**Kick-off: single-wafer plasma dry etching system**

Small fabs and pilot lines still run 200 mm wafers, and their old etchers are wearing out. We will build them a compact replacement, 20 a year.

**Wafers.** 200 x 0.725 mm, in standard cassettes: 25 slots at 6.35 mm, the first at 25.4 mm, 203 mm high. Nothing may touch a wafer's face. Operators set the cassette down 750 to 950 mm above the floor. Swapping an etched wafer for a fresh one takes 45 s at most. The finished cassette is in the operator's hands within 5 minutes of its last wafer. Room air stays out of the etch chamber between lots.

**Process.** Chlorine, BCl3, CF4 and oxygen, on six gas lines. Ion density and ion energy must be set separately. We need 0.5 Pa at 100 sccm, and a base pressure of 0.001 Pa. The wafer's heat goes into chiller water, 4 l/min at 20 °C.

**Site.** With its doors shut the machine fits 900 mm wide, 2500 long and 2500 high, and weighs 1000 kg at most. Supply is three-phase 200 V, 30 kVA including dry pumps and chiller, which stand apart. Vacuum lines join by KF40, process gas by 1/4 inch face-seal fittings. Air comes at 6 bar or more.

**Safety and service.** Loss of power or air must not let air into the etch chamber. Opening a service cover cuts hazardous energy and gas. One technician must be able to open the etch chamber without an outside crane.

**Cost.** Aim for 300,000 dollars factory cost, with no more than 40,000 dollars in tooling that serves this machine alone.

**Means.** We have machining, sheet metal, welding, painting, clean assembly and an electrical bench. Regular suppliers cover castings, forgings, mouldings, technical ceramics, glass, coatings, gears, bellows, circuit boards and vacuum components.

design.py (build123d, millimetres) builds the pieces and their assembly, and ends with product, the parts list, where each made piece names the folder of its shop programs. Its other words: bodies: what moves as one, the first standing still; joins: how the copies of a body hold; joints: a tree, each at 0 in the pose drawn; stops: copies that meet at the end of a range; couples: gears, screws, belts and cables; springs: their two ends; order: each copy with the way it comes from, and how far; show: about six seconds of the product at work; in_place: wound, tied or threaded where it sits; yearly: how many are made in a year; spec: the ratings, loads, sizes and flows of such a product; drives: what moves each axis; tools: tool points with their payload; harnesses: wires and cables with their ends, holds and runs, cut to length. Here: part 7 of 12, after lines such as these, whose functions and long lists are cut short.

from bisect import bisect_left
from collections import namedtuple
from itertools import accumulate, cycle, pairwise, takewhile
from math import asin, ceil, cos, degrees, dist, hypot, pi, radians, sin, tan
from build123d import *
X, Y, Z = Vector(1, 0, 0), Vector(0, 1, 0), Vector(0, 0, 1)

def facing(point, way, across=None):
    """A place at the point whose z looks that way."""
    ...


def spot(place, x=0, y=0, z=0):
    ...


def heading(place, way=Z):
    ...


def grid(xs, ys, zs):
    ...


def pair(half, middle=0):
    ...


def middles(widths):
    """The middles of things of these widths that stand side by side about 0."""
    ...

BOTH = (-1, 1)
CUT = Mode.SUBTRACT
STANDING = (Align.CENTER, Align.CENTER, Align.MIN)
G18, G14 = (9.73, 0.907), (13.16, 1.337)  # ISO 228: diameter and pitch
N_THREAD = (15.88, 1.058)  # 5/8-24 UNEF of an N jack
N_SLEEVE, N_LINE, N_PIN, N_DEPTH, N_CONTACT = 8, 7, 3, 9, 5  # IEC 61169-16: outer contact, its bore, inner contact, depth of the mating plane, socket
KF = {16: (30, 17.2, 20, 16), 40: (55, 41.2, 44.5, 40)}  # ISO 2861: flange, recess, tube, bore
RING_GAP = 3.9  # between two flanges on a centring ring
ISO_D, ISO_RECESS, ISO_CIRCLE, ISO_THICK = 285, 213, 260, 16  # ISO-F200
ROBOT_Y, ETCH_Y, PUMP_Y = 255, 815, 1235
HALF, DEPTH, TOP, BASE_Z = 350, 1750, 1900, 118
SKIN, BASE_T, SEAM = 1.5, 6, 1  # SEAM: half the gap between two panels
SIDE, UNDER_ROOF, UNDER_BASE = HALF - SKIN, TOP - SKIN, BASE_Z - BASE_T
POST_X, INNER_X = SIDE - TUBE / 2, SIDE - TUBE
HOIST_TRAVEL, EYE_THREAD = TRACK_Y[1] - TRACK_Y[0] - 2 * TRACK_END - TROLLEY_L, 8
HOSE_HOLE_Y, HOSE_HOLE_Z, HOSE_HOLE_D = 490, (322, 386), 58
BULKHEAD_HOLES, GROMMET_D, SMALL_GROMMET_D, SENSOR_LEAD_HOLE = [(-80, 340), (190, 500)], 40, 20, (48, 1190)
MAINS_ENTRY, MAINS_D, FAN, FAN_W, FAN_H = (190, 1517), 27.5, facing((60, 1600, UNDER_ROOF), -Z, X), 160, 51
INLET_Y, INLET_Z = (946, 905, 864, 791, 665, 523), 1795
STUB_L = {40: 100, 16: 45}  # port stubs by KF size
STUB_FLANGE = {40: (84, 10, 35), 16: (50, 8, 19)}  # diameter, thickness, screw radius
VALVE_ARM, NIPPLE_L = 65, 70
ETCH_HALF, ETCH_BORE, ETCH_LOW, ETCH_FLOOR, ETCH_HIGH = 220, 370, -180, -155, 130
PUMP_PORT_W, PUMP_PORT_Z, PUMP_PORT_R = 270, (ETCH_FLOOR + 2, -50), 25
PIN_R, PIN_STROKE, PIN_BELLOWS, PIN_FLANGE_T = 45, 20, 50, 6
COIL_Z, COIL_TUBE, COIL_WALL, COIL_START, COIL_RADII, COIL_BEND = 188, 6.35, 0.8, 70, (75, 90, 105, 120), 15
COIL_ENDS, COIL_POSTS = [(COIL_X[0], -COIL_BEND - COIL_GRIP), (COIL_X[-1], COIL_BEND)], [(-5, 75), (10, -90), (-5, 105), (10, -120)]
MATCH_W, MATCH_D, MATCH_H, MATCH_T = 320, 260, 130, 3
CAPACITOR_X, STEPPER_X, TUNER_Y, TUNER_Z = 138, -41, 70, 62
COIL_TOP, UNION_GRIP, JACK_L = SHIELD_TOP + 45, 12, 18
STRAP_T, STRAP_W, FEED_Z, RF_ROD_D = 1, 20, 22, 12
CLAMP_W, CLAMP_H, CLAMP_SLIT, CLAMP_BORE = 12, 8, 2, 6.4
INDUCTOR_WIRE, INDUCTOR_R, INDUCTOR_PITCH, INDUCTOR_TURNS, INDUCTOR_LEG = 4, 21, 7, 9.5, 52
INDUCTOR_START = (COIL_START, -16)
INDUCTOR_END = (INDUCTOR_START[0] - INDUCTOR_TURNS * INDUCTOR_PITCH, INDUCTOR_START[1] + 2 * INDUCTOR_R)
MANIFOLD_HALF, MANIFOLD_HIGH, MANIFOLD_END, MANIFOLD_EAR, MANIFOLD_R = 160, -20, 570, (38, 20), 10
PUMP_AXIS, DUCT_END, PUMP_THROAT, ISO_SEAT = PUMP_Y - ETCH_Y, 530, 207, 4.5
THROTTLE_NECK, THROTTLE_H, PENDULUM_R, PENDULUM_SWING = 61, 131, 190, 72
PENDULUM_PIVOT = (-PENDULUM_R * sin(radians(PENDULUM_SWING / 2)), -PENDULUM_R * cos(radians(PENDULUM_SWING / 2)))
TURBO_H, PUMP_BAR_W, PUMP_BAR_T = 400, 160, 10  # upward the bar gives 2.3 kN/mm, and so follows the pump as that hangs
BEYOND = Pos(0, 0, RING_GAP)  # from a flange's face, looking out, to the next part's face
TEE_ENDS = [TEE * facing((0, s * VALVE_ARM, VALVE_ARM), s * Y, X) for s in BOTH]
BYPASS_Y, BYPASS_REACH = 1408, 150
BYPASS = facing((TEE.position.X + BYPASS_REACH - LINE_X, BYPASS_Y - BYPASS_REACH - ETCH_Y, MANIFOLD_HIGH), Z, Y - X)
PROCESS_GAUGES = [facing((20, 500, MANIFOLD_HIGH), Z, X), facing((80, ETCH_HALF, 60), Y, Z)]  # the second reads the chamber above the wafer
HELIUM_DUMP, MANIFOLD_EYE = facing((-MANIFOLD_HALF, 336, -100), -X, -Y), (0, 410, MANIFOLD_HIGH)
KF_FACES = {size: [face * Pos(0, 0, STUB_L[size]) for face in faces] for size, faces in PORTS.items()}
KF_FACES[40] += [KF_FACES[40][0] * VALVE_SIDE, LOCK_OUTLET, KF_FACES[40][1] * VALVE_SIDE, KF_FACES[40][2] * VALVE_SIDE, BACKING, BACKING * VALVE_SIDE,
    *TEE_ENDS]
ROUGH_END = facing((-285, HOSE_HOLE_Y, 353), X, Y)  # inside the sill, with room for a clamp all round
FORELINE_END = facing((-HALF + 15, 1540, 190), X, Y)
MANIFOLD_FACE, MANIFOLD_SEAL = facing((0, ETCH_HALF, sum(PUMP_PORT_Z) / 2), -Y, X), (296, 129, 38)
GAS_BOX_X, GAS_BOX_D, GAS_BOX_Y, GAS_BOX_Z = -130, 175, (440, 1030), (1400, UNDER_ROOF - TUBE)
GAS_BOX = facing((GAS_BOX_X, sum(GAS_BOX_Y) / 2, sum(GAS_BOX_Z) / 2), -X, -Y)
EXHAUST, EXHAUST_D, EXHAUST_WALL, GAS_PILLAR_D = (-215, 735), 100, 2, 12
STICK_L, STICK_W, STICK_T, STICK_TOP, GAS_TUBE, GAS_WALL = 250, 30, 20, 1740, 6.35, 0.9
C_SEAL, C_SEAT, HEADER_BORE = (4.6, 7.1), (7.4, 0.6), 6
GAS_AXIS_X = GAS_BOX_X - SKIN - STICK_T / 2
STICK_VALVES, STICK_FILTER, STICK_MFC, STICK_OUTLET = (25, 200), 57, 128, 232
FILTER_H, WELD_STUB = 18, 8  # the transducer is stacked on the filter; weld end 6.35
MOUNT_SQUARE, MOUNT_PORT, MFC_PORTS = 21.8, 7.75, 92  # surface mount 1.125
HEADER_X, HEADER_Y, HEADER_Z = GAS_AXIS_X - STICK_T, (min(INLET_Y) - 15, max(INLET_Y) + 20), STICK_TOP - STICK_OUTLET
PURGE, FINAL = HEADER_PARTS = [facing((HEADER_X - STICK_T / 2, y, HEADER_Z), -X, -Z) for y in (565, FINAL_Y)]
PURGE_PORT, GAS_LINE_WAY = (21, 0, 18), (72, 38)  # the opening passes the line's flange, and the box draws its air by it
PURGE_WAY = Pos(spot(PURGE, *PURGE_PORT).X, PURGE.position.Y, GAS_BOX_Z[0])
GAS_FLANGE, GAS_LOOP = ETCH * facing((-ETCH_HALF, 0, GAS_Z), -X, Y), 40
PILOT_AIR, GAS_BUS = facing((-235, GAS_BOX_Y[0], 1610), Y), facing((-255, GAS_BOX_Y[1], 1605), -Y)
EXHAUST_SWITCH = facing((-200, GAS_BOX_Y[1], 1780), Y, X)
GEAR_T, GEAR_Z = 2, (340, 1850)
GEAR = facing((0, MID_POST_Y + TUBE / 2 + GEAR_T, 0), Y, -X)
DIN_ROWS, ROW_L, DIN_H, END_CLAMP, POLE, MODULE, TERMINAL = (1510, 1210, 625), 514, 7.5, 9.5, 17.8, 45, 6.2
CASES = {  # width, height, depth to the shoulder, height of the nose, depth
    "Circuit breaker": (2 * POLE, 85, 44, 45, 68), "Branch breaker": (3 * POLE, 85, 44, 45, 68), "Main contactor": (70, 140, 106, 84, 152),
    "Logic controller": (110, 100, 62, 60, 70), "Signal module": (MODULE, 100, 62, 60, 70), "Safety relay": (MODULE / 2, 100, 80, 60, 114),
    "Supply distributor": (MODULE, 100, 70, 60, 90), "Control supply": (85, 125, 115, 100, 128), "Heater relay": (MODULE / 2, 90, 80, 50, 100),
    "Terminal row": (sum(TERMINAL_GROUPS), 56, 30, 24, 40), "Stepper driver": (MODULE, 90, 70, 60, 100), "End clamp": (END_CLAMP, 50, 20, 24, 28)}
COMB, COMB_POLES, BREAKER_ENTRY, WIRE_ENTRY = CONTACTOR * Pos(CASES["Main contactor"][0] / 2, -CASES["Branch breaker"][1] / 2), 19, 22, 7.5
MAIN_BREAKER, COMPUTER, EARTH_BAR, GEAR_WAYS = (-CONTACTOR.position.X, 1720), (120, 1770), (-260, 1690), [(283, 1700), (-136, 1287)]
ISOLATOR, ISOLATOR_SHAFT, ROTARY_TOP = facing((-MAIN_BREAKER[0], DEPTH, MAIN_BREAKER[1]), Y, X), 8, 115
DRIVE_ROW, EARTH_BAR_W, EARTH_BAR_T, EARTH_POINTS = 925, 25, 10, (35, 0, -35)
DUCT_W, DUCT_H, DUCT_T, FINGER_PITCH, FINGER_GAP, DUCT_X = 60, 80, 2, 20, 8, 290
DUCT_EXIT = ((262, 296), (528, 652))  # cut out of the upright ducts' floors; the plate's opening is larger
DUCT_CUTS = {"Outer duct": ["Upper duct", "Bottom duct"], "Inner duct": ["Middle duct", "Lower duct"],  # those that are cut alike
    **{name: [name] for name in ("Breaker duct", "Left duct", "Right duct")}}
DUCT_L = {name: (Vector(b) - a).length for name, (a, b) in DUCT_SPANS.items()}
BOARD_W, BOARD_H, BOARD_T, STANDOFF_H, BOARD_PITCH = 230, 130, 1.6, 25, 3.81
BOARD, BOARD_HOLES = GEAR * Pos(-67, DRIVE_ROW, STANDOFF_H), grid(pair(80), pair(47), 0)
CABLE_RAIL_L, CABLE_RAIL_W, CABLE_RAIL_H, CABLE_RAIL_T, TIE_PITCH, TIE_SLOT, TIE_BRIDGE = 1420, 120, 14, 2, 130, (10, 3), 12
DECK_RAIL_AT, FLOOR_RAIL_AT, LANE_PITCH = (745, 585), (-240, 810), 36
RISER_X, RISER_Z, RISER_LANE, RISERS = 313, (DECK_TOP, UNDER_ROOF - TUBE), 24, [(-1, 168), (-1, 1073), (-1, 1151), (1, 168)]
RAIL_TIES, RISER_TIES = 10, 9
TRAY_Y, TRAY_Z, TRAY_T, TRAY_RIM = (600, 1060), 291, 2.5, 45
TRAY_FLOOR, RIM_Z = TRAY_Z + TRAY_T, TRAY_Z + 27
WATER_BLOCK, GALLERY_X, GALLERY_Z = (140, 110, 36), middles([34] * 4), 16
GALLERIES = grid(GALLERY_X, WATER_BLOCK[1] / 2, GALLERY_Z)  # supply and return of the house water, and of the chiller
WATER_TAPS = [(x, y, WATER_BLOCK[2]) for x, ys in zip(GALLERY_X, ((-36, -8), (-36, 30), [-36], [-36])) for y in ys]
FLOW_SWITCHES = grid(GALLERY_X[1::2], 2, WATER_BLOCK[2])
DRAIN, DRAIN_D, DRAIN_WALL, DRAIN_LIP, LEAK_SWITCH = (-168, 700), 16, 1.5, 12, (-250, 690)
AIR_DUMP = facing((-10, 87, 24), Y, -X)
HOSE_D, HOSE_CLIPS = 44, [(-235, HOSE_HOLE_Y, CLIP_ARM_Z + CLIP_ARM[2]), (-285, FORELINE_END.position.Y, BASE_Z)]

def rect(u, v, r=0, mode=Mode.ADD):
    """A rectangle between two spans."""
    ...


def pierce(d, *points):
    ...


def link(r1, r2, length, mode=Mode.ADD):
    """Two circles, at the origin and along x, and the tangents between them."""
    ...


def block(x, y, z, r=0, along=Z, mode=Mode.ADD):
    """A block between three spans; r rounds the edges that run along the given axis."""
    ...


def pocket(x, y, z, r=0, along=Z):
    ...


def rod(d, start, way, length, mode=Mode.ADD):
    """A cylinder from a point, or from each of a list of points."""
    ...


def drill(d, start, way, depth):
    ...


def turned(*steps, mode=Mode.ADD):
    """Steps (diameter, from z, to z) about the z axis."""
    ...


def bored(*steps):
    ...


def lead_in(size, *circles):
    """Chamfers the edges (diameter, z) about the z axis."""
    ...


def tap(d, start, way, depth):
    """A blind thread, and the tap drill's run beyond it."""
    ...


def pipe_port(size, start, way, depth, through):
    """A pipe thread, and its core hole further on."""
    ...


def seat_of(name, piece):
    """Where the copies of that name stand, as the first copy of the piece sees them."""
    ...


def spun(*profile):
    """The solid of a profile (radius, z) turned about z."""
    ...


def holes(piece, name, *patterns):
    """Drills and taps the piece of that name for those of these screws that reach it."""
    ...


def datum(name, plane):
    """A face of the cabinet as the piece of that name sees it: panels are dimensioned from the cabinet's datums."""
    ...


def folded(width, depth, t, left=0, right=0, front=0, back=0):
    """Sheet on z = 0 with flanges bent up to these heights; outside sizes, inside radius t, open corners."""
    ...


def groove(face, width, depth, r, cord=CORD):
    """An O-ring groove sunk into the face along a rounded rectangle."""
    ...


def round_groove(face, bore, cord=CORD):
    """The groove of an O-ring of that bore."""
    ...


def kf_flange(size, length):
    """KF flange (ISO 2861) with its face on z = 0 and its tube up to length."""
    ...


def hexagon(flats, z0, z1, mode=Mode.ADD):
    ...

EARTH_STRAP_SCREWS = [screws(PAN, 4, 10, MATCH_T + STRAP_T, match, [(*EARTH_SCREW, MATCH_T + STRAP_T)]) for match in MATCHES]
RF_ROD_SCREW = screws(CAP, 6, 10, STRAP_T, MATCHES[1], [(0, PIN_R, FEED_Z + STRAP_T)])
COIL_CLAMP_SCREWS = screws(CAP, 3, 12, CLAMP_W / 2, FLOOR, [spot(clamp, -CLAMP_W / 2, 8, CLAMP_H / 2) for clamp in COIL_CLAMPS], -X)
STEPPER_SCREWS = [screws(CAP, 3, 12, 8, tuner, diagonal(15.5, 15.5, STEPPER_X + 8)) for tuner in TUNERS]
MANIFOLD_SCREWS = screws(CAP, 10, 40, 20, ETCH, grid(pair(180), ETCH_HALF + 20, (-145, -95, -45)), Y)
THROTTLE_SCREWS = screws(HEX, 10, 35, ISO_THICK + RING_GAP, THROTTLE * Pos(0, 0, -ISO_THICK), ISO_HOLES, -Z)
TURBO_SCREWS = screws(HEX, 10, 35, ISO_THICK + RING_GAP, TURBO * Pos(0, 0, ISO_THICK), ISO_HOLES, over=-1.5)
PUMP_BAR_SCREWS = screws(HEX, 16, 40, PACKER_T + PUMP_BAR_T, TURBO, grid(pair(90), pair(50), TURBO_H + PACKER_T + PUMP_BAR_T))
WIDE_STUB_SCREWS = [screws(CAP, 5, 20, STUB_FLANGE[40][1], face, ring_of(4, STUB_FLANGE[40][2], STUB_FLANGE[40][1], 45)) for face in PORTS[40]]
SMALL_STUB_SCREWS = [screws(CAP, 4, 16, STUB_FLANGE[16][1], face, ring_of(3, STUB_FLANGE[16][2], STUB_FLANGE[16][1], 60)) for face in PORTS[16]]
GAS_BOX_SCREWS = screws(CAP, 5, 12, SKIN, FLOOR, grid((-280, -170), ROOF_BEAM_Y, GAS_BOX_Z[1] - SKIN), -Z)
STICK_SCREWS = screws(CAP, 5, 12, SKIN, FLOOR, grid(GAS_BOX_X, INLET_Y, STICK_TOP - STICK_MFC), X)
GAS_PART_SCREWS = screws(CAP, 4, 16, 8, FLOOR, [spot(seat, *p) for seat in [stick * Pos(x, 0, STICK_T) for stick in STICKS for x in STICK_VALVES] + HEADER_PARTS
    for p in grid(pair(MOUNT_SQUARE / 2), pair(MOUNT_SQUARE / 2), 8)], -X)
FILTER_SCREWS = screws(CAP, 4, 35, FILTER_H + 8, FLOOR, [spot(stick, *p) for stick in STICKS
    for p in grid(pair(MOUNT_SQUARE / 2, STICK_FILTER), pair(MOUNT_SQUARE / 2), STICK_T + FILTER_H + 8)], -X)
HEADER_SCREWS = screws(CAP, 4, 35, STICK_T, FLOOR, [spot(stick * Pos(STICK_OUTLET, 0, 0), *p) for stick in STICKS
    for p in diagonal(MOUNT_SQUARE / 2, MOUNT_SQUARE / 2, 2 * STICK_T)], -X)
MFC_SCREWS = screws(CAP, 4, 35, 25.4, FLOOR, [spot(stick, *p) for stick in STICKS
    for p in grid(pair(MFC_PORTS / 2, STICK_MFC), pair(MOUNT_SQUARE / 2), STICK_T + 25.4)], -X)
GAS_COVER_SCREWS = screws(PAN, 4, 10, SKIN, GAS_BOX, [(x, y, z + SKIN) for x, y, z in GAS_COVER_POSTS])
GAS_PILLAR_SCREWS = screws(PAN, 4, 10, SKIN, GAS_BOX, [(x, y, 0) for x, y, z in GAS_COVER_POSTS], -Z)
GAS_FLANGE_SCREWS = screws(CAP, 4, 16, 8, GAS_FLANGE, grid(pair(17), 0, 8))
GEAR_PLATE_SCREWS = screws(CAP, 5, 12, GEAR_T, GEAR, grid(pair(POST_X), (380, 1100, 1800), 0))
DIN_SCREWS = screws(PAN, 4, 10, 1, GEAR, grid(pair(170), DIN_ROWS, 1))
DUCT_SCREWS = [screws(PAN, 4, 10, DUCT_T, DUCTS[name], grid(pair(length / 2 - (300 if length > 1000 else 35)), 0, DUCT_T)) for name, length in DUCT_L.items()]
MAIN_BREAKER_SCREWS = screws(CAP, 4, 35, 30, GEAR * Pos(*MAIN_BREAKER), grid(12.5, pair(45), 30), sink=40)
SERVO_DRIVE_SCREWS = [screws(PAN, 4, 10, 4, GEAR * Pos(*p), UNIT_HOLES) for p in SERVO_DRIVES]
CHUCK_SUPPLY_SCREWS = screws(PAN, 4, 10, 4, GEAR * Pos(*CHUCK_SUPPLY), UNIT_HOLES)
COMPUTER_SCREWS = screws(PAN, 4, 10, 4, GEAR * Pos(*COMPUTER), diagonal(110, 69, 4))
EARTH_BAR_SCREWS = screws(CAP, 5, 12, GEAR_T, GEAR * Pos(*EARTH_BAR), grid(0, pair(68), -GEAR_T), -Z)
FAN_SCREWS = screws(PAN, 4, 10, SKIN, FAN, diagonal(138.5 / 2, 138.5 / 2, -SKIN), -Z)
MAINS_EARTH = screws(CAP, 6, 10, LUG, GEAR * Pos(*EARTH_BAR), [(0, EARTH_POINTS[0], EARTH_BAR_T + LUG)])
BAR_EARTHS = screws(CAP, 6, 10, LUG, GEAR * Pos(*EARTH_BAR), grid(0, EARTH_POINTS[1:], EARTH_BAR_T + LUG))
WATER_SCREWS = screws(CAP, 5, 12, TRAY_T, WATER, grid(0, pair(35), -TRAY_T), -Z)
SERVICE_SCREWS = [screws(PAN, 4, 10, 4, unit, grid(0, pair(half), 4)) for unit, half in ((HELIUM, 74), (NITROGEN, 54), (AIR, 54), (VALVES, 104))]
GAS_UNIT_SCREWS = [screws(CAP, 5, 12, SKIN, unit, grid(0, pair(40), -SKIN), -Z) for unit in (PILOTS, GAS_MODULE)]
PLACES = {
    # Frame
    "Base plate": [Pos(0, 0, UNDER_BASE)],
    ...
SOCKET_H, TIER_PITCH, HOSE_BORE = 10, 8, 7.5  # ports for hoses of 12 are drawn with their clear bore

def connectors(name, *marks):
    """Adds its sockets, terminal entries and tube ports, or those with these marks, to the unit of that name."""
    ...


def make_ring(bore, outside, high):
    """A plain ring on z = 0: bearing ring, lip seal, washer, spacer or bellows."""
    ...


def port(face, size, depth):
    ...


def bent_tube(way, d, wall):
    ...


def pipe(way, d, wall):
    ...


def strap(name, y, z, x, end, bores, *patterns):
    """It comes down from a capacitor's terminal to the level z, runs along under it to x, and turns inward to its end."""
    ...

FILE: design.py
def make_earth_strap():
    return strap("Earth strap", TUNER_Y, MATCH_T, CAPACITOR_X - 11, 5, [(6.5, COIL_ENDS[1])], EARTH_STRAP_SCREWS[0])


def make_output_strap():
    return strap("Output strap", -TUNER_Y, FEED_Z, COIL_START, -5, [(6.5, COIL_ENDS[0]), (INDUCTOR_WIRE + 0.2, INDUCTOR_START)])


def inductor_way():
    with BuildLine() as way:
        turns = Helix(INDUCTOR_PITCH, INDUCTOR_TURNS * INDUCTOR_PITCH, INDUCTOR_R)
        for end, side in enumerate(BOTH):
            root = turns @ end
            Spline(root, root - Y * 6, tangents=[(turns % end) * side, -Y])
            Line(root - Y * 6, root - Y * (INDUCTOR_LEG + 3))
    return way.wire()


def make_bias_inductor():
    way = inductor_way()
    with BuildPart() as inductor:
        with BuildSketch(Plane(way @ 0, z_dir=way % 0)):
            Circle(INDUCTOR_WIRE / 2)
        sweep(path=way)
    return inductor.part


def make_rod_lug():
    with BuildPart() as lug:
        with BuildSketch():
            SlotCenterPoint((Vector(INDUCTOR_END) + (0, PIN_R)) / 2, (0, PIN_R), STRAP_W)
            pierce(INDUCTOR_WIRE + 0.2, INDUCTOR_END)
        extrude(amount=STRAP_T)
        holes(lug, "Rod lug", RF_ROD_SCREW)
    return lug.part


def make_coil_clamp():
    """Soldered to its strap; the screw draws it shut on the coil's leg."""
    with BuildPart() as clamp:
        block(pair(CLAMP_W / 2), (-CLAMP_W / 2, 13), (0, CLAMP_H), 2)
        bored((CLAMP_BORE, 0, CLAMP_H))
        pocket(pair(CLAMP_SLIT / 2), (0, 13), (0, CLAMP_H))
        holes(clamp, "Coil clamp", COIL_CLAMP_SCREWS)
    return clamp.part


def make_tuner_coupling():
    with BuildPart() as coupling:
        turned((18, 0, 40))
        bored((5, 0, 11), (6, 29, 40))
    return coupling.part


def make_stepper():
    with BuildPart() as motor:
        block(pair(21.15), pair(21.15), (-48, 0))
        chamfer(motor.edges().filter_by(Axis.Z), 4.5)
        turned((22, 0, 2), (38, -66, -48))  # pilot, encoder
        bored((5.06, -10, 2))
        connectors("Stepper")
        holes(motor, "Stepper", STEPPER_SCREWS[0])
    return motor.part


# ---- Pumping ----
def make_pump_manifold():
    with BuildPart() as manifold:
        with BuildSketch(Plane.XY.offset(ETCH_LOW)) as plan:
            rect(pair(MANIFOLD_HALF), (ETCH_HALF, MANIFOLD_END))
            rect(pair(MANIFOLD_HALF + MANIFOLD_EAR[0]), (ETCH_HALF, ETCH_HALF + MANIFOLD_EAR[1]))
            fillet(plan.vertices().filter_by(lambda v: abs(abs(v.X) - MANIFOLD_HALF) < 1), MANIFOLD_R)
        extrude(amount=MANIFOLD_HIGH - ETCH_LOW)
        pocket(pair(PUMP_PORT_W / 2), (ETCH_HALF, DUCT_END), PUMP_PORT_Z, PUMP_PORT_R, Y)
        drill(PUMP_THROAT, (0, PUMP_AXIS, ETCH_LOW), Z, 40)
        drill(ISO_RECESS, (0, PUMP_AXIS, ETCH_LOW), Z, ISO_SEAT)  # ISO-F200
        groove(MANIFOLD_FACE, *MANIFOLD_SEAL)
        port(BYPASS, 40, 32)
        port(PROCESS_GAUGES[0], 16, 32)
        pipe_port(G14, HELIUM_DUMP.position, X, 12, 27)
        tap(EYE_THREAD, MANIFOLD_EYE, -Z, 16)
        holes(manifold, "Pump manifold", MANIFOLD_SCREWS, THROTTLE_SCREWS, WIDE_STUB_SCREWS[2], SMALL_STUB_SCREWS[2])
    return manifold.part


def make_centring_ring(bore, lip, outside):
    with BuildPart() as ring:
        turned((lip, -2, RING_GAP + 2), (outside, 0, RING_GAP))
        bored((bore, -2, RING_GAP + 2))
    return ring.part


def make_pendulum_valve():
    px, py = PENDULUM_PIVOT
    with BuildPart() as body:
        turned((ISO_D, -ISO_THICK, 0), (222, -THROTTLE_NECK, 0), (ISO_D + 6, -THROTTLE_H, -THROTTLE_NECK))  # ISO-F200
        for wall, low, high, mode in ((9, -THROTTLE_H, -THROTTLE_NECK, Mode.ADD), (0, 20 - THROTTLE_H, -THROTTLE_NECK - 20, CUT)):
            with BuildSketch(Plane.XY.offset(low)):
                with Locations((px, py)):
                    with PolarLocations(PENDULUM_R, 5, 90 - PENDULUM_SWING / 2, PENDULUM_SWING, endpoint=True):
                        Circle(118 + wall)
                    Circle(34 + wall)
                    Polygon((-34 - wall, 0), (34 + wall, 0), (110 + wall, 70), (-110 - wall, 70), align=None)
            extrude(amount=high - low, mode=mode)
        bored((200, -THROTTLE_H, 0), (ISO_RECESS, -4.5, 0), (ISO_RECESS, -THROTTLE_H, 4.5 - THROTTLE_H))
        rod(76, (px, py, -THROTTLE_H), -Z, 130)  # actuator
        drill(20.06, (px, py, -THROTTLE_H - 30), Z, 60)
        connectors("Pendulum valve")
        holes(body, "Pendulum valve", THROTTLE_SCREWS, TURBO_SCREWS)
    return body.part


def make_pendulum_gate():
    low = 20.5 - THROTTLE_H
    with BuildPart() as gate:
        with BuildSketch(Plane((0, 0, low), x_dir=(*PENDULUM_PIVOT, 0), z_dir=Z)):
            Circle(110)
            link(40, 20, PENDULUM_R)
        extrude(amount=14)
        rod(20, (*PENDULUM_PIVOT, low), -Z, 50.5)
    return gate.part


def make_turbo_pump():
    with BuildPart() as pump:
        turned((ISO_D, 0, ISO_THICK), (219, 0, 200), (250, 200, TURBO_H))  # ISO-F200
        bored((ISO_RECESS, 0, 4.5), (211, 0, 200), (30.1, 200, 260))
        add(facing((153, 0, 272), -X) * kf_flange(40, 40))
        drill(40, (153, 0, 272), -X, 60)
        connectors("Turbo pump")
        holes(pump, "Turbo pump", TURBO_SCREWS, PUMP_BAR_SCREWS)
    return pump.part


def make_turbo_rotor():
    with BuildPart() as rotor:
        turned((84, 12, 199), (30, 199, 260))
        with Locations(*[Rot(0, 0, 30 * blade + 10 * row) * Pos(70, 0, 24 + 48 * row) * Rot(40, 0, 0) for row in range(3) for blade in range(12)]):
            Box(65, 23, 1.5)
    return rotor.part


def port_stub(name, size, seal, pattern):
    across, thick, radius = STUB_FLANGE[size]
    with BuildPart() as stub:
        turned((across, 0, thick))
        add(facing((0, 0, STUB_L[size]), -Z) * kf_flange(size, STUB_L[size] - thick))
        bored((KF[size][3], 0, thick))
        round_groove(facing((0, 0, 0), -Z), seal, 3)
        holes(stub, name, pattern)
    return stub.part


def make_kf40_stub():
    return port_stub("KF40 stub", 40, 48, WIDE_STUB_SCREWS[0])


def make_kf16_stub():
    return port_stub("KF16 stub", 16, 22, SMALL_STUB_SCREWS[0])


def make_kf_clamp(size, side):
    """One of the two jaws; that at -y carries the bolt and its wing nut."""
    rim, bore = KF[size][0] / 2, KF[size][2] / 2 + 1.25
    outside = rim + 7.5
    half = lambda r: 3 + RING_GAP / 2 + (rim - r) * tan(radians(15))
    with BuildPart() as jaw:
        turned((2 * outside, -8, 8))
        block((0, outside + 14), pair(9), pair(8))  # lugs
        block((-outside - 10, 0), pair(6), pair(8), 5)  # hinge
        add(spun((0, -8), (bore, -8), (bore, -half(bore)), (rim + 2, -half(rim + 2)), (rim + 2, half(rim + 2)), (bore, half(bore)), (bore, 8),
            (0, 8)), mode=CUT)
        pocket(pair(2 * outside), (0, -side * 2 * outside), pair(8))
        pocket((0, 2 * outside), pair(1), pair(8))
        if side < 0:
            rod(6, (outside + 8, 9, 0), -Y, 34)
            rod(11, (outside + 8, -9, 0), -Y, 8)
            block(pair(1.5, outside + 8), (-23, -13), pair(13))
        else:
            drill(6.1, (outside + 8, 0, 0), Y, 9)
    return jaw.part


def make_angle_valve():
    with BuildPart() as valve:
        turned((64, 30, 105), (58, 105, 211))
        block(pair(6), pair(6), (211, 224), 2)  # air elbow
        connectors("Angle valve")
        add(kf_flange(40, 32))
        add(facing((VALVE_ARM, 0, VALVE_ARM), -X) * kf_flange(40, 45))
        bored((40, 2.5, 95))
        drill(40, (0, 0, VALVE_ARM), X, VALVE_ARM)
    return valve.part


def make_roughing_nipple():
    with BuildPart() as spool:
        add(kf_flange(40, NIPPLE_L / 2))
        mirror(about=Plane.XY.offset(NIPPLE_L / 2))
    return spool.part


def make_line_adaptor():
    return kf_flange(40, 22)


def make_kf_blank(high):
    with BuildPart() as blank:
        add(kf_flange(40, high))
        turned((KF[40][3], high - 2.5, high))
    return blank.part


def make_foreline_tee():
    with BuildPart() as tee:
        for face in (Location(), facing((0, -VALVE_ARM, VALVE_ARM), Y), facing((0, VALVE_ARM, VALVE_ARM), -Y)):
            add(face * kf_flange(40, 20))
        rod(KF[40][2], (0, -45, VALVE_ARM), Y, 90)
        turned((KF[40][2] - 0.5, 20, VALVE_ARM))
        drill(40, (0, -45, VALVE_ARM), Y, 90)
        bored((39, 20, VALVE_ARM))
    return tee.part


def vacuum_hose(name, corners, end):
    """A corrugated hose, from its own origin round the corners to the flange at end."""
    home = PLACES[name][0].inverse()
    with BuildPart() as hose:
        with BuildLine() as way:
            FilletPolyline((0, 0, 20), *[spot(home, *p) for p in corners], spot(home * end, z=20), radius=65)
        bent_tube(way.wire(), HOSE_D, 0.4)
        add(kf_flange(40, 22))
        add(home * end * kf_flange(40, 22))
    return hose.part


def make_roughing_hose():
    x, y, z = KF_FACES[40][6].position
    return vacuum_hose("Roughing hose", [(x, HOSE_HOLE_Y, z), (x, HOSE_HOLE_Y, ROUGH_END.position.Z)], ROUGH_END)


def make_bypass_hose():
    x, y, z = TEE_ENDS[1].position
    return vacuum_hose("Bypass hose", [(x, y, z + 60), (x, BYPASS_Y, z + 170), (x, BYPASS_Y, KF_FACES[40][7].position.Z)], KF_FACES[40][7] * BEYOND)


def make_foreline_hose():
    x, y, z = TEE_ENDS[0].position
    end = FORELINE_END.position
    return vacuum_hose("Foreline hose", [(x, y, end.Z), (x, end.Y, end.Z)], FORELINE_END)


def make_pirani_gauge():
    with BuildPart() as gauge:
        add(kf_flange(16, 28))
        block(pair(16.5), pair(16.5), (28, 85), 3)
        connectors("Pirani gauge")
    return gauge.part


def make_capacitance_gauge():
    with BuildPart() as gauge:
        add(kf_flange(16, 30))
        turned((82, 30, 140))
        connectors("Capacitance gauge")
    return gauge.part


# ---- Gas box ----
def make_gas_box():
    home = GAS_BOX.inverse()
    with BuildPart() as box:
        add(folded(GAS_BOX_Y[1] - GAS_BOX_Y[0], GAS_BOX_Z[1] - GAS_BOX_Z[0], SKIN, *[GAS_BOX_D] * 4))
        drill(EXHAUST_D - 2 * EXHAUST_WALL, spot(home, *EXHAUST, GAS_BOX_Z[1]), -Y, SKIN)
        u, v, w = spot(home, (spot(GAS_FLANGE, z=8 + GAS_LOOP).X + HEADER_X) / 2, ETCH_Y, GAS_BOX_Z[0])
        pocket(pair(GAS_LINE_WAY[1] / 2, u), (v, v + SKIN), pair(GAS_LINE_WAY[0] / 2, w), 6, Y)
        for d, way in ((SMALL_GROMMET_D, PILOT_AIR), (SMALL_GROMMET_D, PURGE_WAY), (GROMMET_D, GAS_BUS), (13.5, EXHAUST_SWITCH * Pos(0, 0, -SKIN))):
            drill(d, spot(home * way), heading(home * way), SKIN)
        tie_slots("Gas box", SKIN)
        holes(box, "Gas box", GAS_BOX_SCREWS, GAS_PILLAR_SCREWS, STICK_SCREWS, *GAS_UNIT_SCREWS)
    return box.part


def make_gas_box_pillar():
    d, length = GAS_PILLAR_D, GAS_BOX_D - SKIN
    with BuildPart() as pillar:
        turned((d, 0, length))
        lead_in(0.5, (d, 0), (d, length))
        for side in BOTH:
            pocket((side * 0.4 * d, side * d), pair(d), pair(7, length - 12))
        holes(pillar, "Gas box pillar", GAS_COVER_SCREWS, GAS_PILLAR_SCREWS)
    return pillar.part


def make_gas_box_cover():
    with BuildPart() as cover:
        with BuildSketch(datum("Gas box cover", Plane.YZ.offset(GAS_BOX_X - GAS_BOX_D - SKIN))):
            rect(GAS_BOX_Y, (GAS_BOX_Z[0], GAS_BOX_Z[1] - 1), 3)
            for y in INLET_Y:  # it slides up past the inlet tubes; the slots let the purge air in
                rect(pair(4, y), (INLET_Z - 5, TOP), 3, CUT)
        extrude(amount=SKIN)
        holes(cover, "Gas box cover", GAS_COVER_SCREWS)
    return cover.part


def make_exhaust_collar():
    return make_ring(EXHAUST_D - 2 * EXHAUST_WALL, EXHAUST_D, 58)


def make_stick_base():
    first, last = STICK_VALVES
    ways = [(first + MOUNT_PORT, STICK_FILTER), (STICK_FILTER + MOUNT_PORT, STICK_MFC - MFC_PORTS / 2), (STICK_MFC + MFC_PORTS / 2, last),
        (last + MOUNT_PORT, STICK_OUTLET)]
    with BuildPart() as base:
        block((0, STICK_L), pair(STICK_W / 2), (0, STICK_T))
        for a, b in ways:  # two holes at 45 degrees that meet; their mouths lie within the C-seals
            for x, way, r, beyond in ((a, X - Z, 1.6, 1.8), (b, -X - Z, 1.5, 0)):
                depth = (b - a) / 2 ** 0.5 + beyond
                add(facing((x, 0, STICK_T - C_SEAT[1]), way) * spun((0, -3), (r, -3), (r, depth), (0, depth + 0.6 * r)), mode=CUT)
        rod(GAS_TUBE, (0, 0, STICK_T / 2), -X, WELD_STUB)
        drill(4.6, (-WELD_STUB, 0, STICK_T / 2), X, WELD_STUB + first + 3)
        drill(4.4, (first, 0, STICK_T), -Z, STICK_T / 2)
        drill(C_SEAT[0], grid([first, *[x for way in ways for x in way]], 0, STICK_T), -Z, C_SEAT[1])
        holes(base, "Stick base", STICK_SCREWS, GAS_PART_SCREWS, FILTER_SCREWS, MFC_SCREWS, HEADER_SCREWS)
    return base.part


def sealed_ports(xs, depth):
    """Ports in the underside, each with its metal C-seal."""
    drill(C_SEAT[0], grid(xs, 0, 0), Z, C_SEAT[1])
    rod(C_SEAL[1], grid(xs, 0, -C_SEAT[1]), Z, 2 * C_SEAT[1])
    drill(C_SEAL[0], grid(xs, 0, -C_SEAT[1]), Z, depth)


def mounted_part(name, *steps):
    """A part on a surface mount 1.125 base."""
    with BuildPart() as part:
        block(pair(14.25), pair(14.25), (0, 8), 1)
        turned(*steps)
        sealed_ports((0, MOUNT_PORT), 7)
        connectors(name)
        holes(part, name, FILTER_SCREWS if name == "Gas transducer" else GAS_PART_SCREWS)
    return part.part


def make_gas_valve():
    return mounted_part("Gas valve", (19, 8, 36), (23, 36, 78))


def make_purge_valve():
    return mounted_part("Purge valve", (23, 8, 58))


def make_gas_filter():
    with BuildPart() as body:
        block(pair(14.25), pair(14.25), (0, FILTER_H), 1)
        sealed_ports((0, MOUNT_PORT), FILTER_H + C_SEAT[1])
        drill(C_SEAT[0], grid((0, MOUNT_PORT), 0, FILTER_H), -Z, C_SEAT[1])
        holes(body, "Gas filter", FILTER_SCREWS)
    return body.part


def make_gas_transducer():
    return mounted_part("Gas transducer", (22, 8, 67), (12, 67, 80))


def make_flow_controller():
    with BuildPart() as unit:
        block(pair(52.5), pair(14.25), (0, 25.4))
        block(pair(39), pair(14.25), (25.4, 126), 2)
        sealed_ports(pair(MFC_PORTS / 2), 13)
        connectors("Flow controller")
        holes(unit, "Flow controller", MFC_SCREWS)
    return unit.part


def gas_way(*points):
    with BuildLine() as way:
        FilletPolyline(*points, radius=15)
    return way.wire()


def inlet_way():
    rise = INLET_Z - STICK_TOP - WELD_STUB
    return gas_way((0, 0, 0), (0, 0, rise), (24 - HALF - GAS_AXIS_X, 0, rise))


def make_inlet_tube():
    return pipe(inlet_way(), GAS_TUBE, GAS_WALL)

def make_gas_header():
    length, face = HEADER_Y[1] - HEADER_Y[0], STICK_T / 2
    inlets, parts = ([y - HEADER_Y[0] for y in ys] for ys in (INLET_Y, [seat.position.Y for seat in HEADER_PARTS]))
    with BuildPart() as header:
        block(pair(face), (0, length), pair(STICK_W / 2))
        rod(GAS_TUBE, (0, parts[-1], -STICK_W / 2), -Z, WELD_STUB)
        drill(HEADER_BORE, (0, length, 0), -Y, length - 10)
        pipe_port(G14, (0, length, 0), -Y, 12, 16)
        drill(4.4, grid(face, inlets, 0), -X, face)
        drill(4.4, [*grid(-face, parts, 0), (-face, parts[-1], -MOUNT_PORT)], X, face)
        drill(4.6, (0, parts[-1], -STICK_W / 2 - WELD_STUB), Z, STICK_W / 2 + WELD_STUB - MOUNT_PORT + 0.5)
        drill(C_SEAT[0], grid(face, inlets, 0), -X, C_SEAT[1])
        drill(C_SEAT[0], grid(-face, parts, (0, -MOUNT_PORT)), X, C_SEAT[1])
        holes(header, "Gas header", HEADER_SCREWS, GAS_PART_SCREWS)
    return header.part


def gas_line_way():
    """It steps aside within the box, and so leaves the room over the source free."""
    x, y, z = spot(GAS_FLANGE, z=8) - PLACES["Gas line"][0].position
    return gas_way((0, 0, 0), (0, 0, -GAS_LOOP), (x - GAS_LOOP, y, -GAS_LOOP), (x - GAS_LOOP, y, z), (x, y, z))


def make_gas_line():
    return pipe(gas_line_way(), GAS_TUBE, GAS_WALL)


def make_gas_flange():
    with BuildPart() as flange:
        block(pair(24), pair(12), (0, 8), 4)
        bored((4.6, 0, 8))
        round_groove(facing((0, 0, 0), -Z), 12, 2)
        holes(flange, "Gas flange", GAS_FLANGE_SCREWS)
    return flange.part


# ---- Switchgear ----
def make_gear_plate():
    (x0, x1), (z0, z1) = DUCT_EXIT
    with BuildPart() as plate:
        with BuildSketch(datum("Gear plate", Plane(GEAR).offset(-GEAR_T))):
            rect(pair(SIDE - 8), GEAR_Z, 4)
            pierce(GROMMET_D, *GEAR_WAYS)
            pierce(10, (EARTH_BAR[0], EARTH_BAR[1] + EARTH_POINTS[0]))  # behind the mains earth's screw
            for side in BOTH:
                rect((side * (x0 - 2), side * (x1 + 2)), (z0 - 2, z1 + 2), 6, CUT)
        extrude(amount=GEAR_T)
        drill(3, [place.position for place in seat_of("Board standoff", "Gear plate")], -Z, GEAR_T)  # M3
        tie_slots("Gear plate", GEAR_T)
        holes(plate, "Gear plate", GEAR_PLATE_SCREWS, DIN_SCREWS, *DUCT_SCREWS, MAIN_BREAKER_SCREWS, *SERVO_DRIVE_SCREWS, CHUCK_SUPPLY_SCREWS,
            COMPUTER_SCREWS, EARTH_BAR_SCREWS)
    return plate.part


def make_din_rail():
    with BuildPart() as rail:
        block(pair(ROW_L / 2), pair(13.5), (0, DIN_H))
        block(pair(ROW_L / 2), pair(17.5), (DIN_H - 1, DIN_H))
        pocket(pair(ROW_L / 2), pair(12.5), (1, DIN_H))
        holes(rail, "DIN rail", DIN_SCREWS)
    return rail.part


def make_duct(name):
    """Its fingers are broken out where a bundle passes."""
    length = DUCT_L[DUCT_CUTS[name][0]]
    along, half = pair(length / 2), DUCT_W / 2
    with BuildPart() as duct:
        block(along, pair(half), (0, DUCT_H))
        pocket(along, pair(half - DUCT_T), (DUCT_T, DUCT_H - 2))
        pocket(along, pair(half - DUCT_T - 0.6), (DUCT_T, DUCT_H))  # lips for the cover
        for side in BOTH:
            ways = [way for seat in DUCT_CUTS[name] for way in crossings(seat, side * half)]
            with BuildSketch(Plane.XZ) as gaps:
                for x in middles([FINGER_PITCH] * ceil(length / FINGER_PITCH)):
                    broken = any(abs(x - at) < room + FINGER_PITCH / 2 for at, room in ways)
                    rect((x - (FINGER_PITCH + FINGER_GAP) / 2, x + (1 if broken else -1) * (FINGER_PITCH - FINGER_GAP) / 2), (DUCT_T + 3, DUCT_H))
            extrude(gaps.sketch, half, dir=Y * side, mode=CUT)
            with BuildSketch(datum(name, Plane(GEAR))) as way_out:
                rect([side * x for x in DUCT_EXIT[0]], DUCT_EXIT[1], 4)
            extrude(way_out.sketch, DUCT_T, dir=Z, mode=CUT)
        holes(duct, name, *DUCT_SCREWS)
    return duct.part


def make_duct_cover(length):
    leg = DUCT_W / 2 - DUCT_T - 0.6
    with BuildPart() as cover:
        with BuildSketch(Plane.YZ):
            Polygon((0, 0), (leg - 1.2, 0), (leg - 1.2, -6), (leg - 0.2, -6), (leg + 0.5, -2), (leg, -2), (leg, 0), (DUCT_W / 2, 0), (DUCT_W / 2, 1.5),
                (0, 1.5), align=None)
            mirror(about=Plane.YZ)
        extrude(amount=length / 2, both=True)
    return cover.part


def make_rail_device(name):
    """A case whose lips take the flanges of a 35 mm rail, with the rail's face on z = 0."""
    width, high, shoulder, nose, deep = CASES[name]
    with BuildPart() as case:
        block(pair(width / 2), pair(high / 2), (-5.5, shoulder))
        block(pair(width / 2), pair(nose / 2), (0, deep))
        pocket(pair(width), pair(16), (-5.5, 0))
        pocket(pair(width), pair(17.5), (-1, 0))
        if "breaker" in name:
            block(pair(width / 2 - 3), (2, 9), (deep, deep + 8), 2)  # toggle
        connectors(name)
    return case.part


def make_comb_busbar():
    with BuildPart() as comb:
        block((0.5, COMB_POLES * POLE), (-14, 0), pair(11, BREAKER_ENTRY))
        block((2 * POLE, 5 * POLE), (-35, 0), (BREAKER_ENTRY - 11, 44), 2)  # feed terminals
        rod(WIRE_ENTRY, grid([POLE * (k + 0.5) for k in range(COMB_POLES)], 0, BREAKER_ENTRY), Y, 6)
        connectors("Comb busbar")
    return comb.part


def make_main_breaker():
    with BuildPart() as breaker:
        block(pair(38), pair(65), (0, 70), 2)
        block(pair(36), pair(32), (70, 100), 3)  # rotary drive
        turned((22, 100, ROTARY_TOP))
        block(pair(ISOLATOR_SHAFT / 2), pair(ISOLATOR_SHAFT / 2), (ROTARY_TOP, DEPTH - GEAR.position.Y - 4))
        connectors("Main breaker")
        holes(breaker, "Main breaker", MAIN_BREAKER_SCREWS)
    return breaker.part


def make_isolator_handle():
    """It lets the door open only when it is off, and takes padlocks there."""
    with BuildPart() as handle:
        block(pair(33), pair(33), (0, 8), 6)
        turned((22, -16, 0), (50, 8, 16))
        block(pair(7), pair(32), (16, 38), 5)
        bored((14, -16, 0))
        drill(8, grid(-7, pair(14), 27), X, 14)
    return handle.part


def plate_unit(name, width, high, deep, pattern):
    with BuildPart() as unit:
        block(pair(width / 2), pair(high / 2), (0, 4))
        block(pair(width / 2), pair(high / 2 - 12), (4, deep), 2)
        with Locations((0, 0, deep)), GridLocations(8, 0, width // 8 - 1, 1):  # cooling fins
            Box(4, high - 48, 10, mode=CUT)
        connectors(name)
        holes(unit, name, pattern)
    return unit.part


def make_servo_drive():
    return plate_unit("Servo drive", 40, 168, 170, SERVO_DRIVE_SCREWS[0])


def make_chuck_supply():
    return plate_unit("Chuck supply", 60, 168, 150, CHUCK_SUPPLY_SCREWS)


def make_computer():
    return plate_unit("Computer", 240, 150, 80, COMPUTER_SCREWS)


def make_interlock_board():
    with BuildPart() as board:
        block(pair(BOARD_W / 2), pair(BOARD_H / 2), (0, BOARD_T))
        drill(3.2, BOARD_HOLES, Z, BOARD_T)
    return board.part


def make_board_standoff():
    with BuildPart() as standoff:
        hexagon(5.5, 0, STANDOFF_H)
        turned((3, -6, 0))
        bored((3, STANDOFF_H - 7, STANDOFF_H))
    return standoff.part


def make_earth_bar():
    with BuildPart() as bar:
        block(pair(EARTH_BAR_W / 2), pair(78), pair(EARTH_BAR_T / 2))
        holes(bar, "Earth bar", EARTH_BAR_SCREWS, MAINS_EARTH, BAR_EARTHS)
    return bar.part


def make_cabinet_fan():
    with BuildPart() as fan:
        block(pair(FAN_W / 2), pair(FAN_W / 2), (0, FAN_H), 6)
        bored((FAN_W - 4, 0, FAN_H))
        turned((64, 4, FAN_H))
        with Locations(*[Rot(0, 0, 360 / 7 * k) * Pos(51, 0, 24) * Rot(40, 0, 0) for k in range(7)]):
            Box(48, 34, 1.5)
        with BuildSketch(Plane.XY.offset(FAN_H - 2)):  # finger guard
            for radius in range(72, 32, -7):
                Circle(radius)
                Circle(radius - 2, mode=CUT)
            Rectangle(FAN_W, 3)
            Rectangle(3, FAN_W)
        extrude(amount=2)
        holes(fan, "Cabinet fan", FAN_SCREWS)
    return fan.part


def make_mains_gland():
    with BuildPart() as gland:
        turned((40, -12, 14), (46, 30, 40))
        hexagon(50, 0, 7)
        hexagon(50, 14, 30)
        fillet(gland.edges().sort_by(Axis.Z)[-1], 6)
        bored((MAINS_D, -12, 40))
    return gland.part


# ---- Cable ways ----
def tie_bridges(count, pitch):
    """Pairs of slots for cable ties, in three lanes along x."""
    with BuildSketch() as slots:
        with GridLocations(TIE_PITCH, pitch, count, 3), GridLocations(0, TIE_BRIDGE, 1, 2):
            Rectangle(*TIE_SLOT)
    extrude(slots.sketch, CABLE_RAIL_T, mode=CUT)


def make_cable_rail():
    with BuildPart() as rail:
        add(folded(CABLE_RAIL_L, CABLE_RAIL_W, CABLE_RAIL_T, front=CABLE_RAIL_H, back=CABLE_RAIL_H))
        tie_bridges(RAIL_TIES, LANE_PITCH)
    return rail.part


def make_cable_riser():
    with BuildPart() as riser:
        block(pair((RISER_Z[1] - RISER_Z[0]) / 2), pair(1.5 * RISER_LANE + 2), (0, CABLE_RAIL_T))
        tie_bridges(RISER_TIES, RISER_LANE)
    return riser.part


def make_match_socket():
    with BuildPart() as socket:
        turned((16, -10, 0))
        hexagon(19, 0, 4)
        connectors("Match socket")
    return socket.part


def make_rf_plug():
    with BuildPart() as plug:
        turned((20, -10, 6), (14, 6, 9))
        block(pair(8), pair(8), (9, 25), 2)
        rod(12.5, (0, 0, 17), X, 28)
        bored((N_THREAD[0], -10, 1))  # N plug: the nut stays clear of the jack's end, and presses the outer contact onto the mating plane
        turned((N_SLEEVE, -N_DEPTH, 1))
        bored((N_LINE, -N_DEPTH, 1))
        turned((N_PIN, N_CONTACT - N_DEPTH, 1))
    return plug.part


def make_hose_clip():
    """A lined band round a hose that runs along x, on a foot with a stud."""
    high = FORELINE_END.position.Z - BASE_Z
    with BuildPart() as clip:
        turned((6, -6, 0))
        block(pair(6), pair(8), (0, 4), 2)
        rod(10, (0, 0, 4), Z, high - 4)
        rod(HOSE_D + 6, (-6, 0, high), X, 12)
        block(pair(6), pair(HOSE_D / 2 + 14), pair(3, high))
        drill(HOSE_D, (-6, 0, high), X, 12)
    return clip.part


# ---- Air, nitrogen, helium and water ----
def make_service_tray():
    """With its ends welded in and its screws set in sealant it is tight, and keeps a leak off the generator below.
    Water 5 deep trips the leak switch; from 12 it runs off by the drain pipe."""
    with BuildPart() as pan:
        add(folded(2 * INNER_X, TRAY_Y[1] - TRAY_Y[0], TRAY_T, front=TRAY_RIM, back=TRAY_RIM))
        drill(DRAIN_D + 0.2, (DRAIN[0], DRAIN[1] - sum(TRAY_Y) / 2), Z, TRAY_T)
        tie_slots("Service tray", TRAY_T)
        holes(pan, "Service tray", WATER_SCREWS, *SERVICE_SCREWS)
    return pan.part


def make_tray_end():
    with BuildPart() as end:
        with BuildSketch() as outline:
            rect(pair((TRAY_Y[1] - TRAY_Y[0]) / 2 - TRAY_T), (0, TRAY_RIM - TRAY_T))
            fillet(outline.vertices().group_by(Axis.Y)[0], TRAY_T)
        extrude(amount=TRAY_T)
    return end.part


def make_drain_pipe():
    return make_ring(DRAIN_D - 2 * DRAIN_WALL, DRAIN_D, TRAY_FLOOR + DRAIN_LIP - UNDER_BASE)


def make_leak_switch():
    with BuildPart() as switch:
        turned((36, 0, 24), (10, 24, 32))
        pocket(pair(5), pair(18), (0, 8))  # the water's way to the float
    return switch.part


def make_water_manifold():
    width, length, high = WATER_BLOCK
    with BuildPart() as manifold:
        block(pair(width / 2), pair(length / 2), (0, high), 3)
        pipe_port(G14, GALLERIES, -Y, 12, length - 10)
        pipe_port(G18, WATER_TAPS, -Z, 9, high - GALLERY_Z)
        drill(G14[0], FLOW_SWITCHES, -Z, 11)
        drill(11.5, FLOW_SWITCHES, -Z, high - GALLERY_Z)
        holes(manifold, "Water manifold", WATER_SCREWS)
    return manifold.part


def make_hose_fitting():
    with BuildPart() as fitting:
        turned((G14[0], -9, 0), (18, 0, 28))
        hexagon(19, 0, 10)
        bored((HOSE_BORE, -9, 28))
    return fitting.part


def make_flow_switch():
    with BuildPart() as switch:
        turned((5, -21, 0), (G14[0], -9, 0), (26, 14, 65))
        hexagon(19, 0, 14)
        connectors("Flow switch")
    return switch.part


def make_coil_union():
    with BuildPart() as union:
        turned((11, -UNION_GRIP, 16))
        bored((COIL_TUBE, -UNION_GRIP, 0), (4, 0, 16), (6, 3, 16))
    return union.part


def make_helium_controller():
    with BuildPart() as unit:
        block(pair(19), pair(80), (0, 4), 3)
        block(pair(19), pair(58), (4, 32), 1)
        block(pair(19), (-55, 25), (32, 115), 3)
        connectors("Helium controller")
        holes(unit, "Helium controller", SERVICE_SCREWS[0])
    return unit.part


def make_helium_dump_valve():
    """The helium runs through it to the chuck. Without pilot air it opens that line to the pump, which empties it before the wafer is let go."""
    with BuildPart() as valve:
        turned((G14[0], -12, 0), (28, 38, 70))
        hexagon(21, 0, 8)
        block(pair(15), pair(15), (8, 38), 2)
        bored((4, -12, 20))
        connectors("Helium dump valve")
    return valve.part


def regulator(name, level):
    """Body, bonnet and knob, on a foot bracket."""
    block((-20, 28), pair(60), (0, 4), 3)
    block((25, 28), pair(20), (4, level))
    block(pair(25), pair(25), pair(20, level), 4)
    turned((38, level + 20, level + 45), (32, level + 45, level + 75))
    connectors(name)


def make_nitrogen_regulator():
    with BuildPart() as unit:
        regulator("Nitrogen regulator", 45)
        holes(unit, "Nitrogen regulator", SERVICE_SCREWS[1])
    return unit.part


def make_air_regulator():
    with BuildPart() as unit:
        turned((40, 22, 85), (10, 10, 22))  # filter bowl and drain
        block((-45, -25), pair(15), (90, 125), 2)  # pressure switch
        regulator("Air regulator", 105)
        holes(unit, "Air regulator", SERVICE_SCREWS[2])
    return unit.part


def make_valve_terminal():
    """Two pressure zones: the vacuum valves take their air at the front, gates and pins theirs through the dump valve at the rear."""
    with BuildPart() as unit:
        block(pair(20), pair(110), (0, 4), 3)
        block(pair(35), pair(87), (0, 30), 2)
        block((-35, 20), (61, 87), (30, 60), 2)
        with Locations((-11, -12, 30)), GridLocations(0, 18, 1, 8):
            Box(48, 17, 32, align=STANDING)
        rod(16, (-11, 15, 62), Z, 26)  # the pins' regulator
        rod(14, (15, -87, 18), -Y, 30)  # silencer
        drill(G14[0], AIR_DUMP.position, -Y, 11)
        connectors("Valve terminal")
        holes(unit, "Valve terminal", SERVICE_SCREWS[3])
    return unit.part


def make_air_dump_valve():
    with BuildPart() as valve:
        turned((G14[0], -9, 0))
        hexagon(19, 0, 8)
        block(pair(16), (-14, 20), (8, 52), 2)
        block(pair(12), (20, 60), (16, 46), 2)  # coil
        rod(14, (-16, 0, 30), -X, 24)  # silencer
        connectors("Air dump valve")
    return valve.part


def make_gate_restrictor():
    """Its check valve lets the cylinder's air out only while the other port is fed. Two short hoses lead each valve's feed to the other's pilot."""
    with BuildPart() as valve:
        turned((G18[0], -5, 0), (11.5, 0, 32))
        hexagon(12, 0, 6)
        block(pair(10), pair(7), (6, 28), 3)
        rod(8, (0, 0, 14), -X, 18)  # needle's knob
        connectors("Gate restrictor", "cross")
        bored((2.5, -5, 32), (6, 20, 32))
    return valve.part


def make_gauge_elbow():
    with BuildPart() as elbow:
        hexagon(17, 0, 14)
        block(pair(6), pair(6), (14, 26), 2)
        bored((G14[0], 0, 9))
        connectors("Gauge elbow")
    return elbow.part


def gas_box_unit(name, pattern):
    with BuildPart() as unit:
        block(pair(29), pair(60), (0, 50), 2)
        connectors(name)
        holes(unit, name, pattern)
    return unit.part


def make_pilot_terminal():
    return gas_box_unit("Pilot terminal", GAS_UNIT_SCREWS[0])


def make_gas_module():
    return gas_box_unit("Gas module", GAS_UNIT_SCREWS[1])


def make_exhaust_switch():
    with BuildPart() as switch:
        turned((G14[0], -9, 0), (56, 6, 36))
        hexagon(17, 0, 6)
        bored((3, -9, 6))
        connectors("Exhaust switch")
    return switch.part


# ==== Wiring and hoses: how a way is written ====
# A way starts at a harness's root and goes from corner to corner. Ways that start alike are one bundle until they part.
STAND_OFF, FORK_PITCH, SWERVE, PLIABLE_D = 8, 20, 90, 5.6
CORE_COLOURS = "brown white blue black grey pink red violet green yellow orange brown-white blue-white grey-white pink-white".split()
HOLDS, HARNESSES = {}, []
Branch = namedtuple("Branch", "way marks bends stops own radius dressed covers")


def tie(copy, point, normal, tape=False, **more):
    """A place for a cable tie, or for tape or a stuck-on tie base, on a face of that copy. Gives the point that a way passes."""
    passing = Vector(point) + normal * STAND_OFF
    HOLDS[tuple(passing)] = {**({"by": "tape", "on": copy} if tape else {"tie": copy}), **more}, normal
    return passing


def clip(copy, point):
    HOLDS[tuple(point)] = {"by": copy}, Vector()
    return point


def cover_end(a, b, distance):
    """A bundle's cover changes that far from the corner a, on its way to b."""
    HOLDS[tuple(Vector(a) + (Vector(b) - a).normalized() * distance)] = {}, Vector()


def to(axes="", **at):
    """The next corner: level with the way's end along these axes, and at these coordinates."""
    return lambda here, end: Vector([at.get(axis, goal if axis in axes else now) for axis, now, goal in zip("xyz", here, end)])


def near(axis):
    """The corner at which a branch swerves out of its lane."""
    def move(here, end):
        gap = to(axis)(here, end) - here
        return here + gap * (1 - SWERVE / gap.length) if gap.length > 1.6 * SWERVE else here
    return move


def turn_angles(way):
    return [radians((b - a).get_angle(c - b)) for a, b, c in zip(way, way[1:], way[2:])]


def corners(points):
    points = [b for a, b in zip([None, *points], points) if a is None or (b - a).length > 0.01]
    return [points[0], *[p for p, angle in zip(points[1:], turn_angles(points)) if angle > 0.001], points[-1]]


def along(way, marks, s):
    """The point of a way at that distance from its start, and its heading there."""
    k = min(max(bisect_left(marks, s), 1), len(way) - 1)
    ahead = (way[k] - way[k - 1]).normalized()
    return way[k - 1] + ahead * (s - marks[k - 1]), ahead


def rounded(way, radius):
    """The length of a way whose corners are bent to the radius, and the points of its bends."""
    sides, angles = [(b - a).length for a, b in pairwise(way)], turn_angles(way)
    wanted = [0, *[radius * tan(angle / 2) for angle in angles], 0]
    length, points = sum(sides), []
    for k, angle in enumerate(angles, 1):
        cut = wanted[k] * min(1, sides[k - 1] / (wanted[k - 1] + wanted[k]), sides[k] / (wanted[k] + wanted[k + 1]))
        back, ahead = ((way[n] - way[k]).normalized() for n in (k - 1, k + 1))
        length -= cut * (2 - angle / tan(angle / 2))
        points += [way[k] + back * cut, way[k] + (back + ahead).normalized() * cut * tan(angle / 4), way[k] + ahead * cut]
    return ceil(round(length, 1)), [b for a, b in pairwise([way[0], *points]) if min((b - a).length, (b - way[-1]).length) > 3]


def wire_d(mm2):
    return 1.55 * mm2 ** 0.5 + 0.8
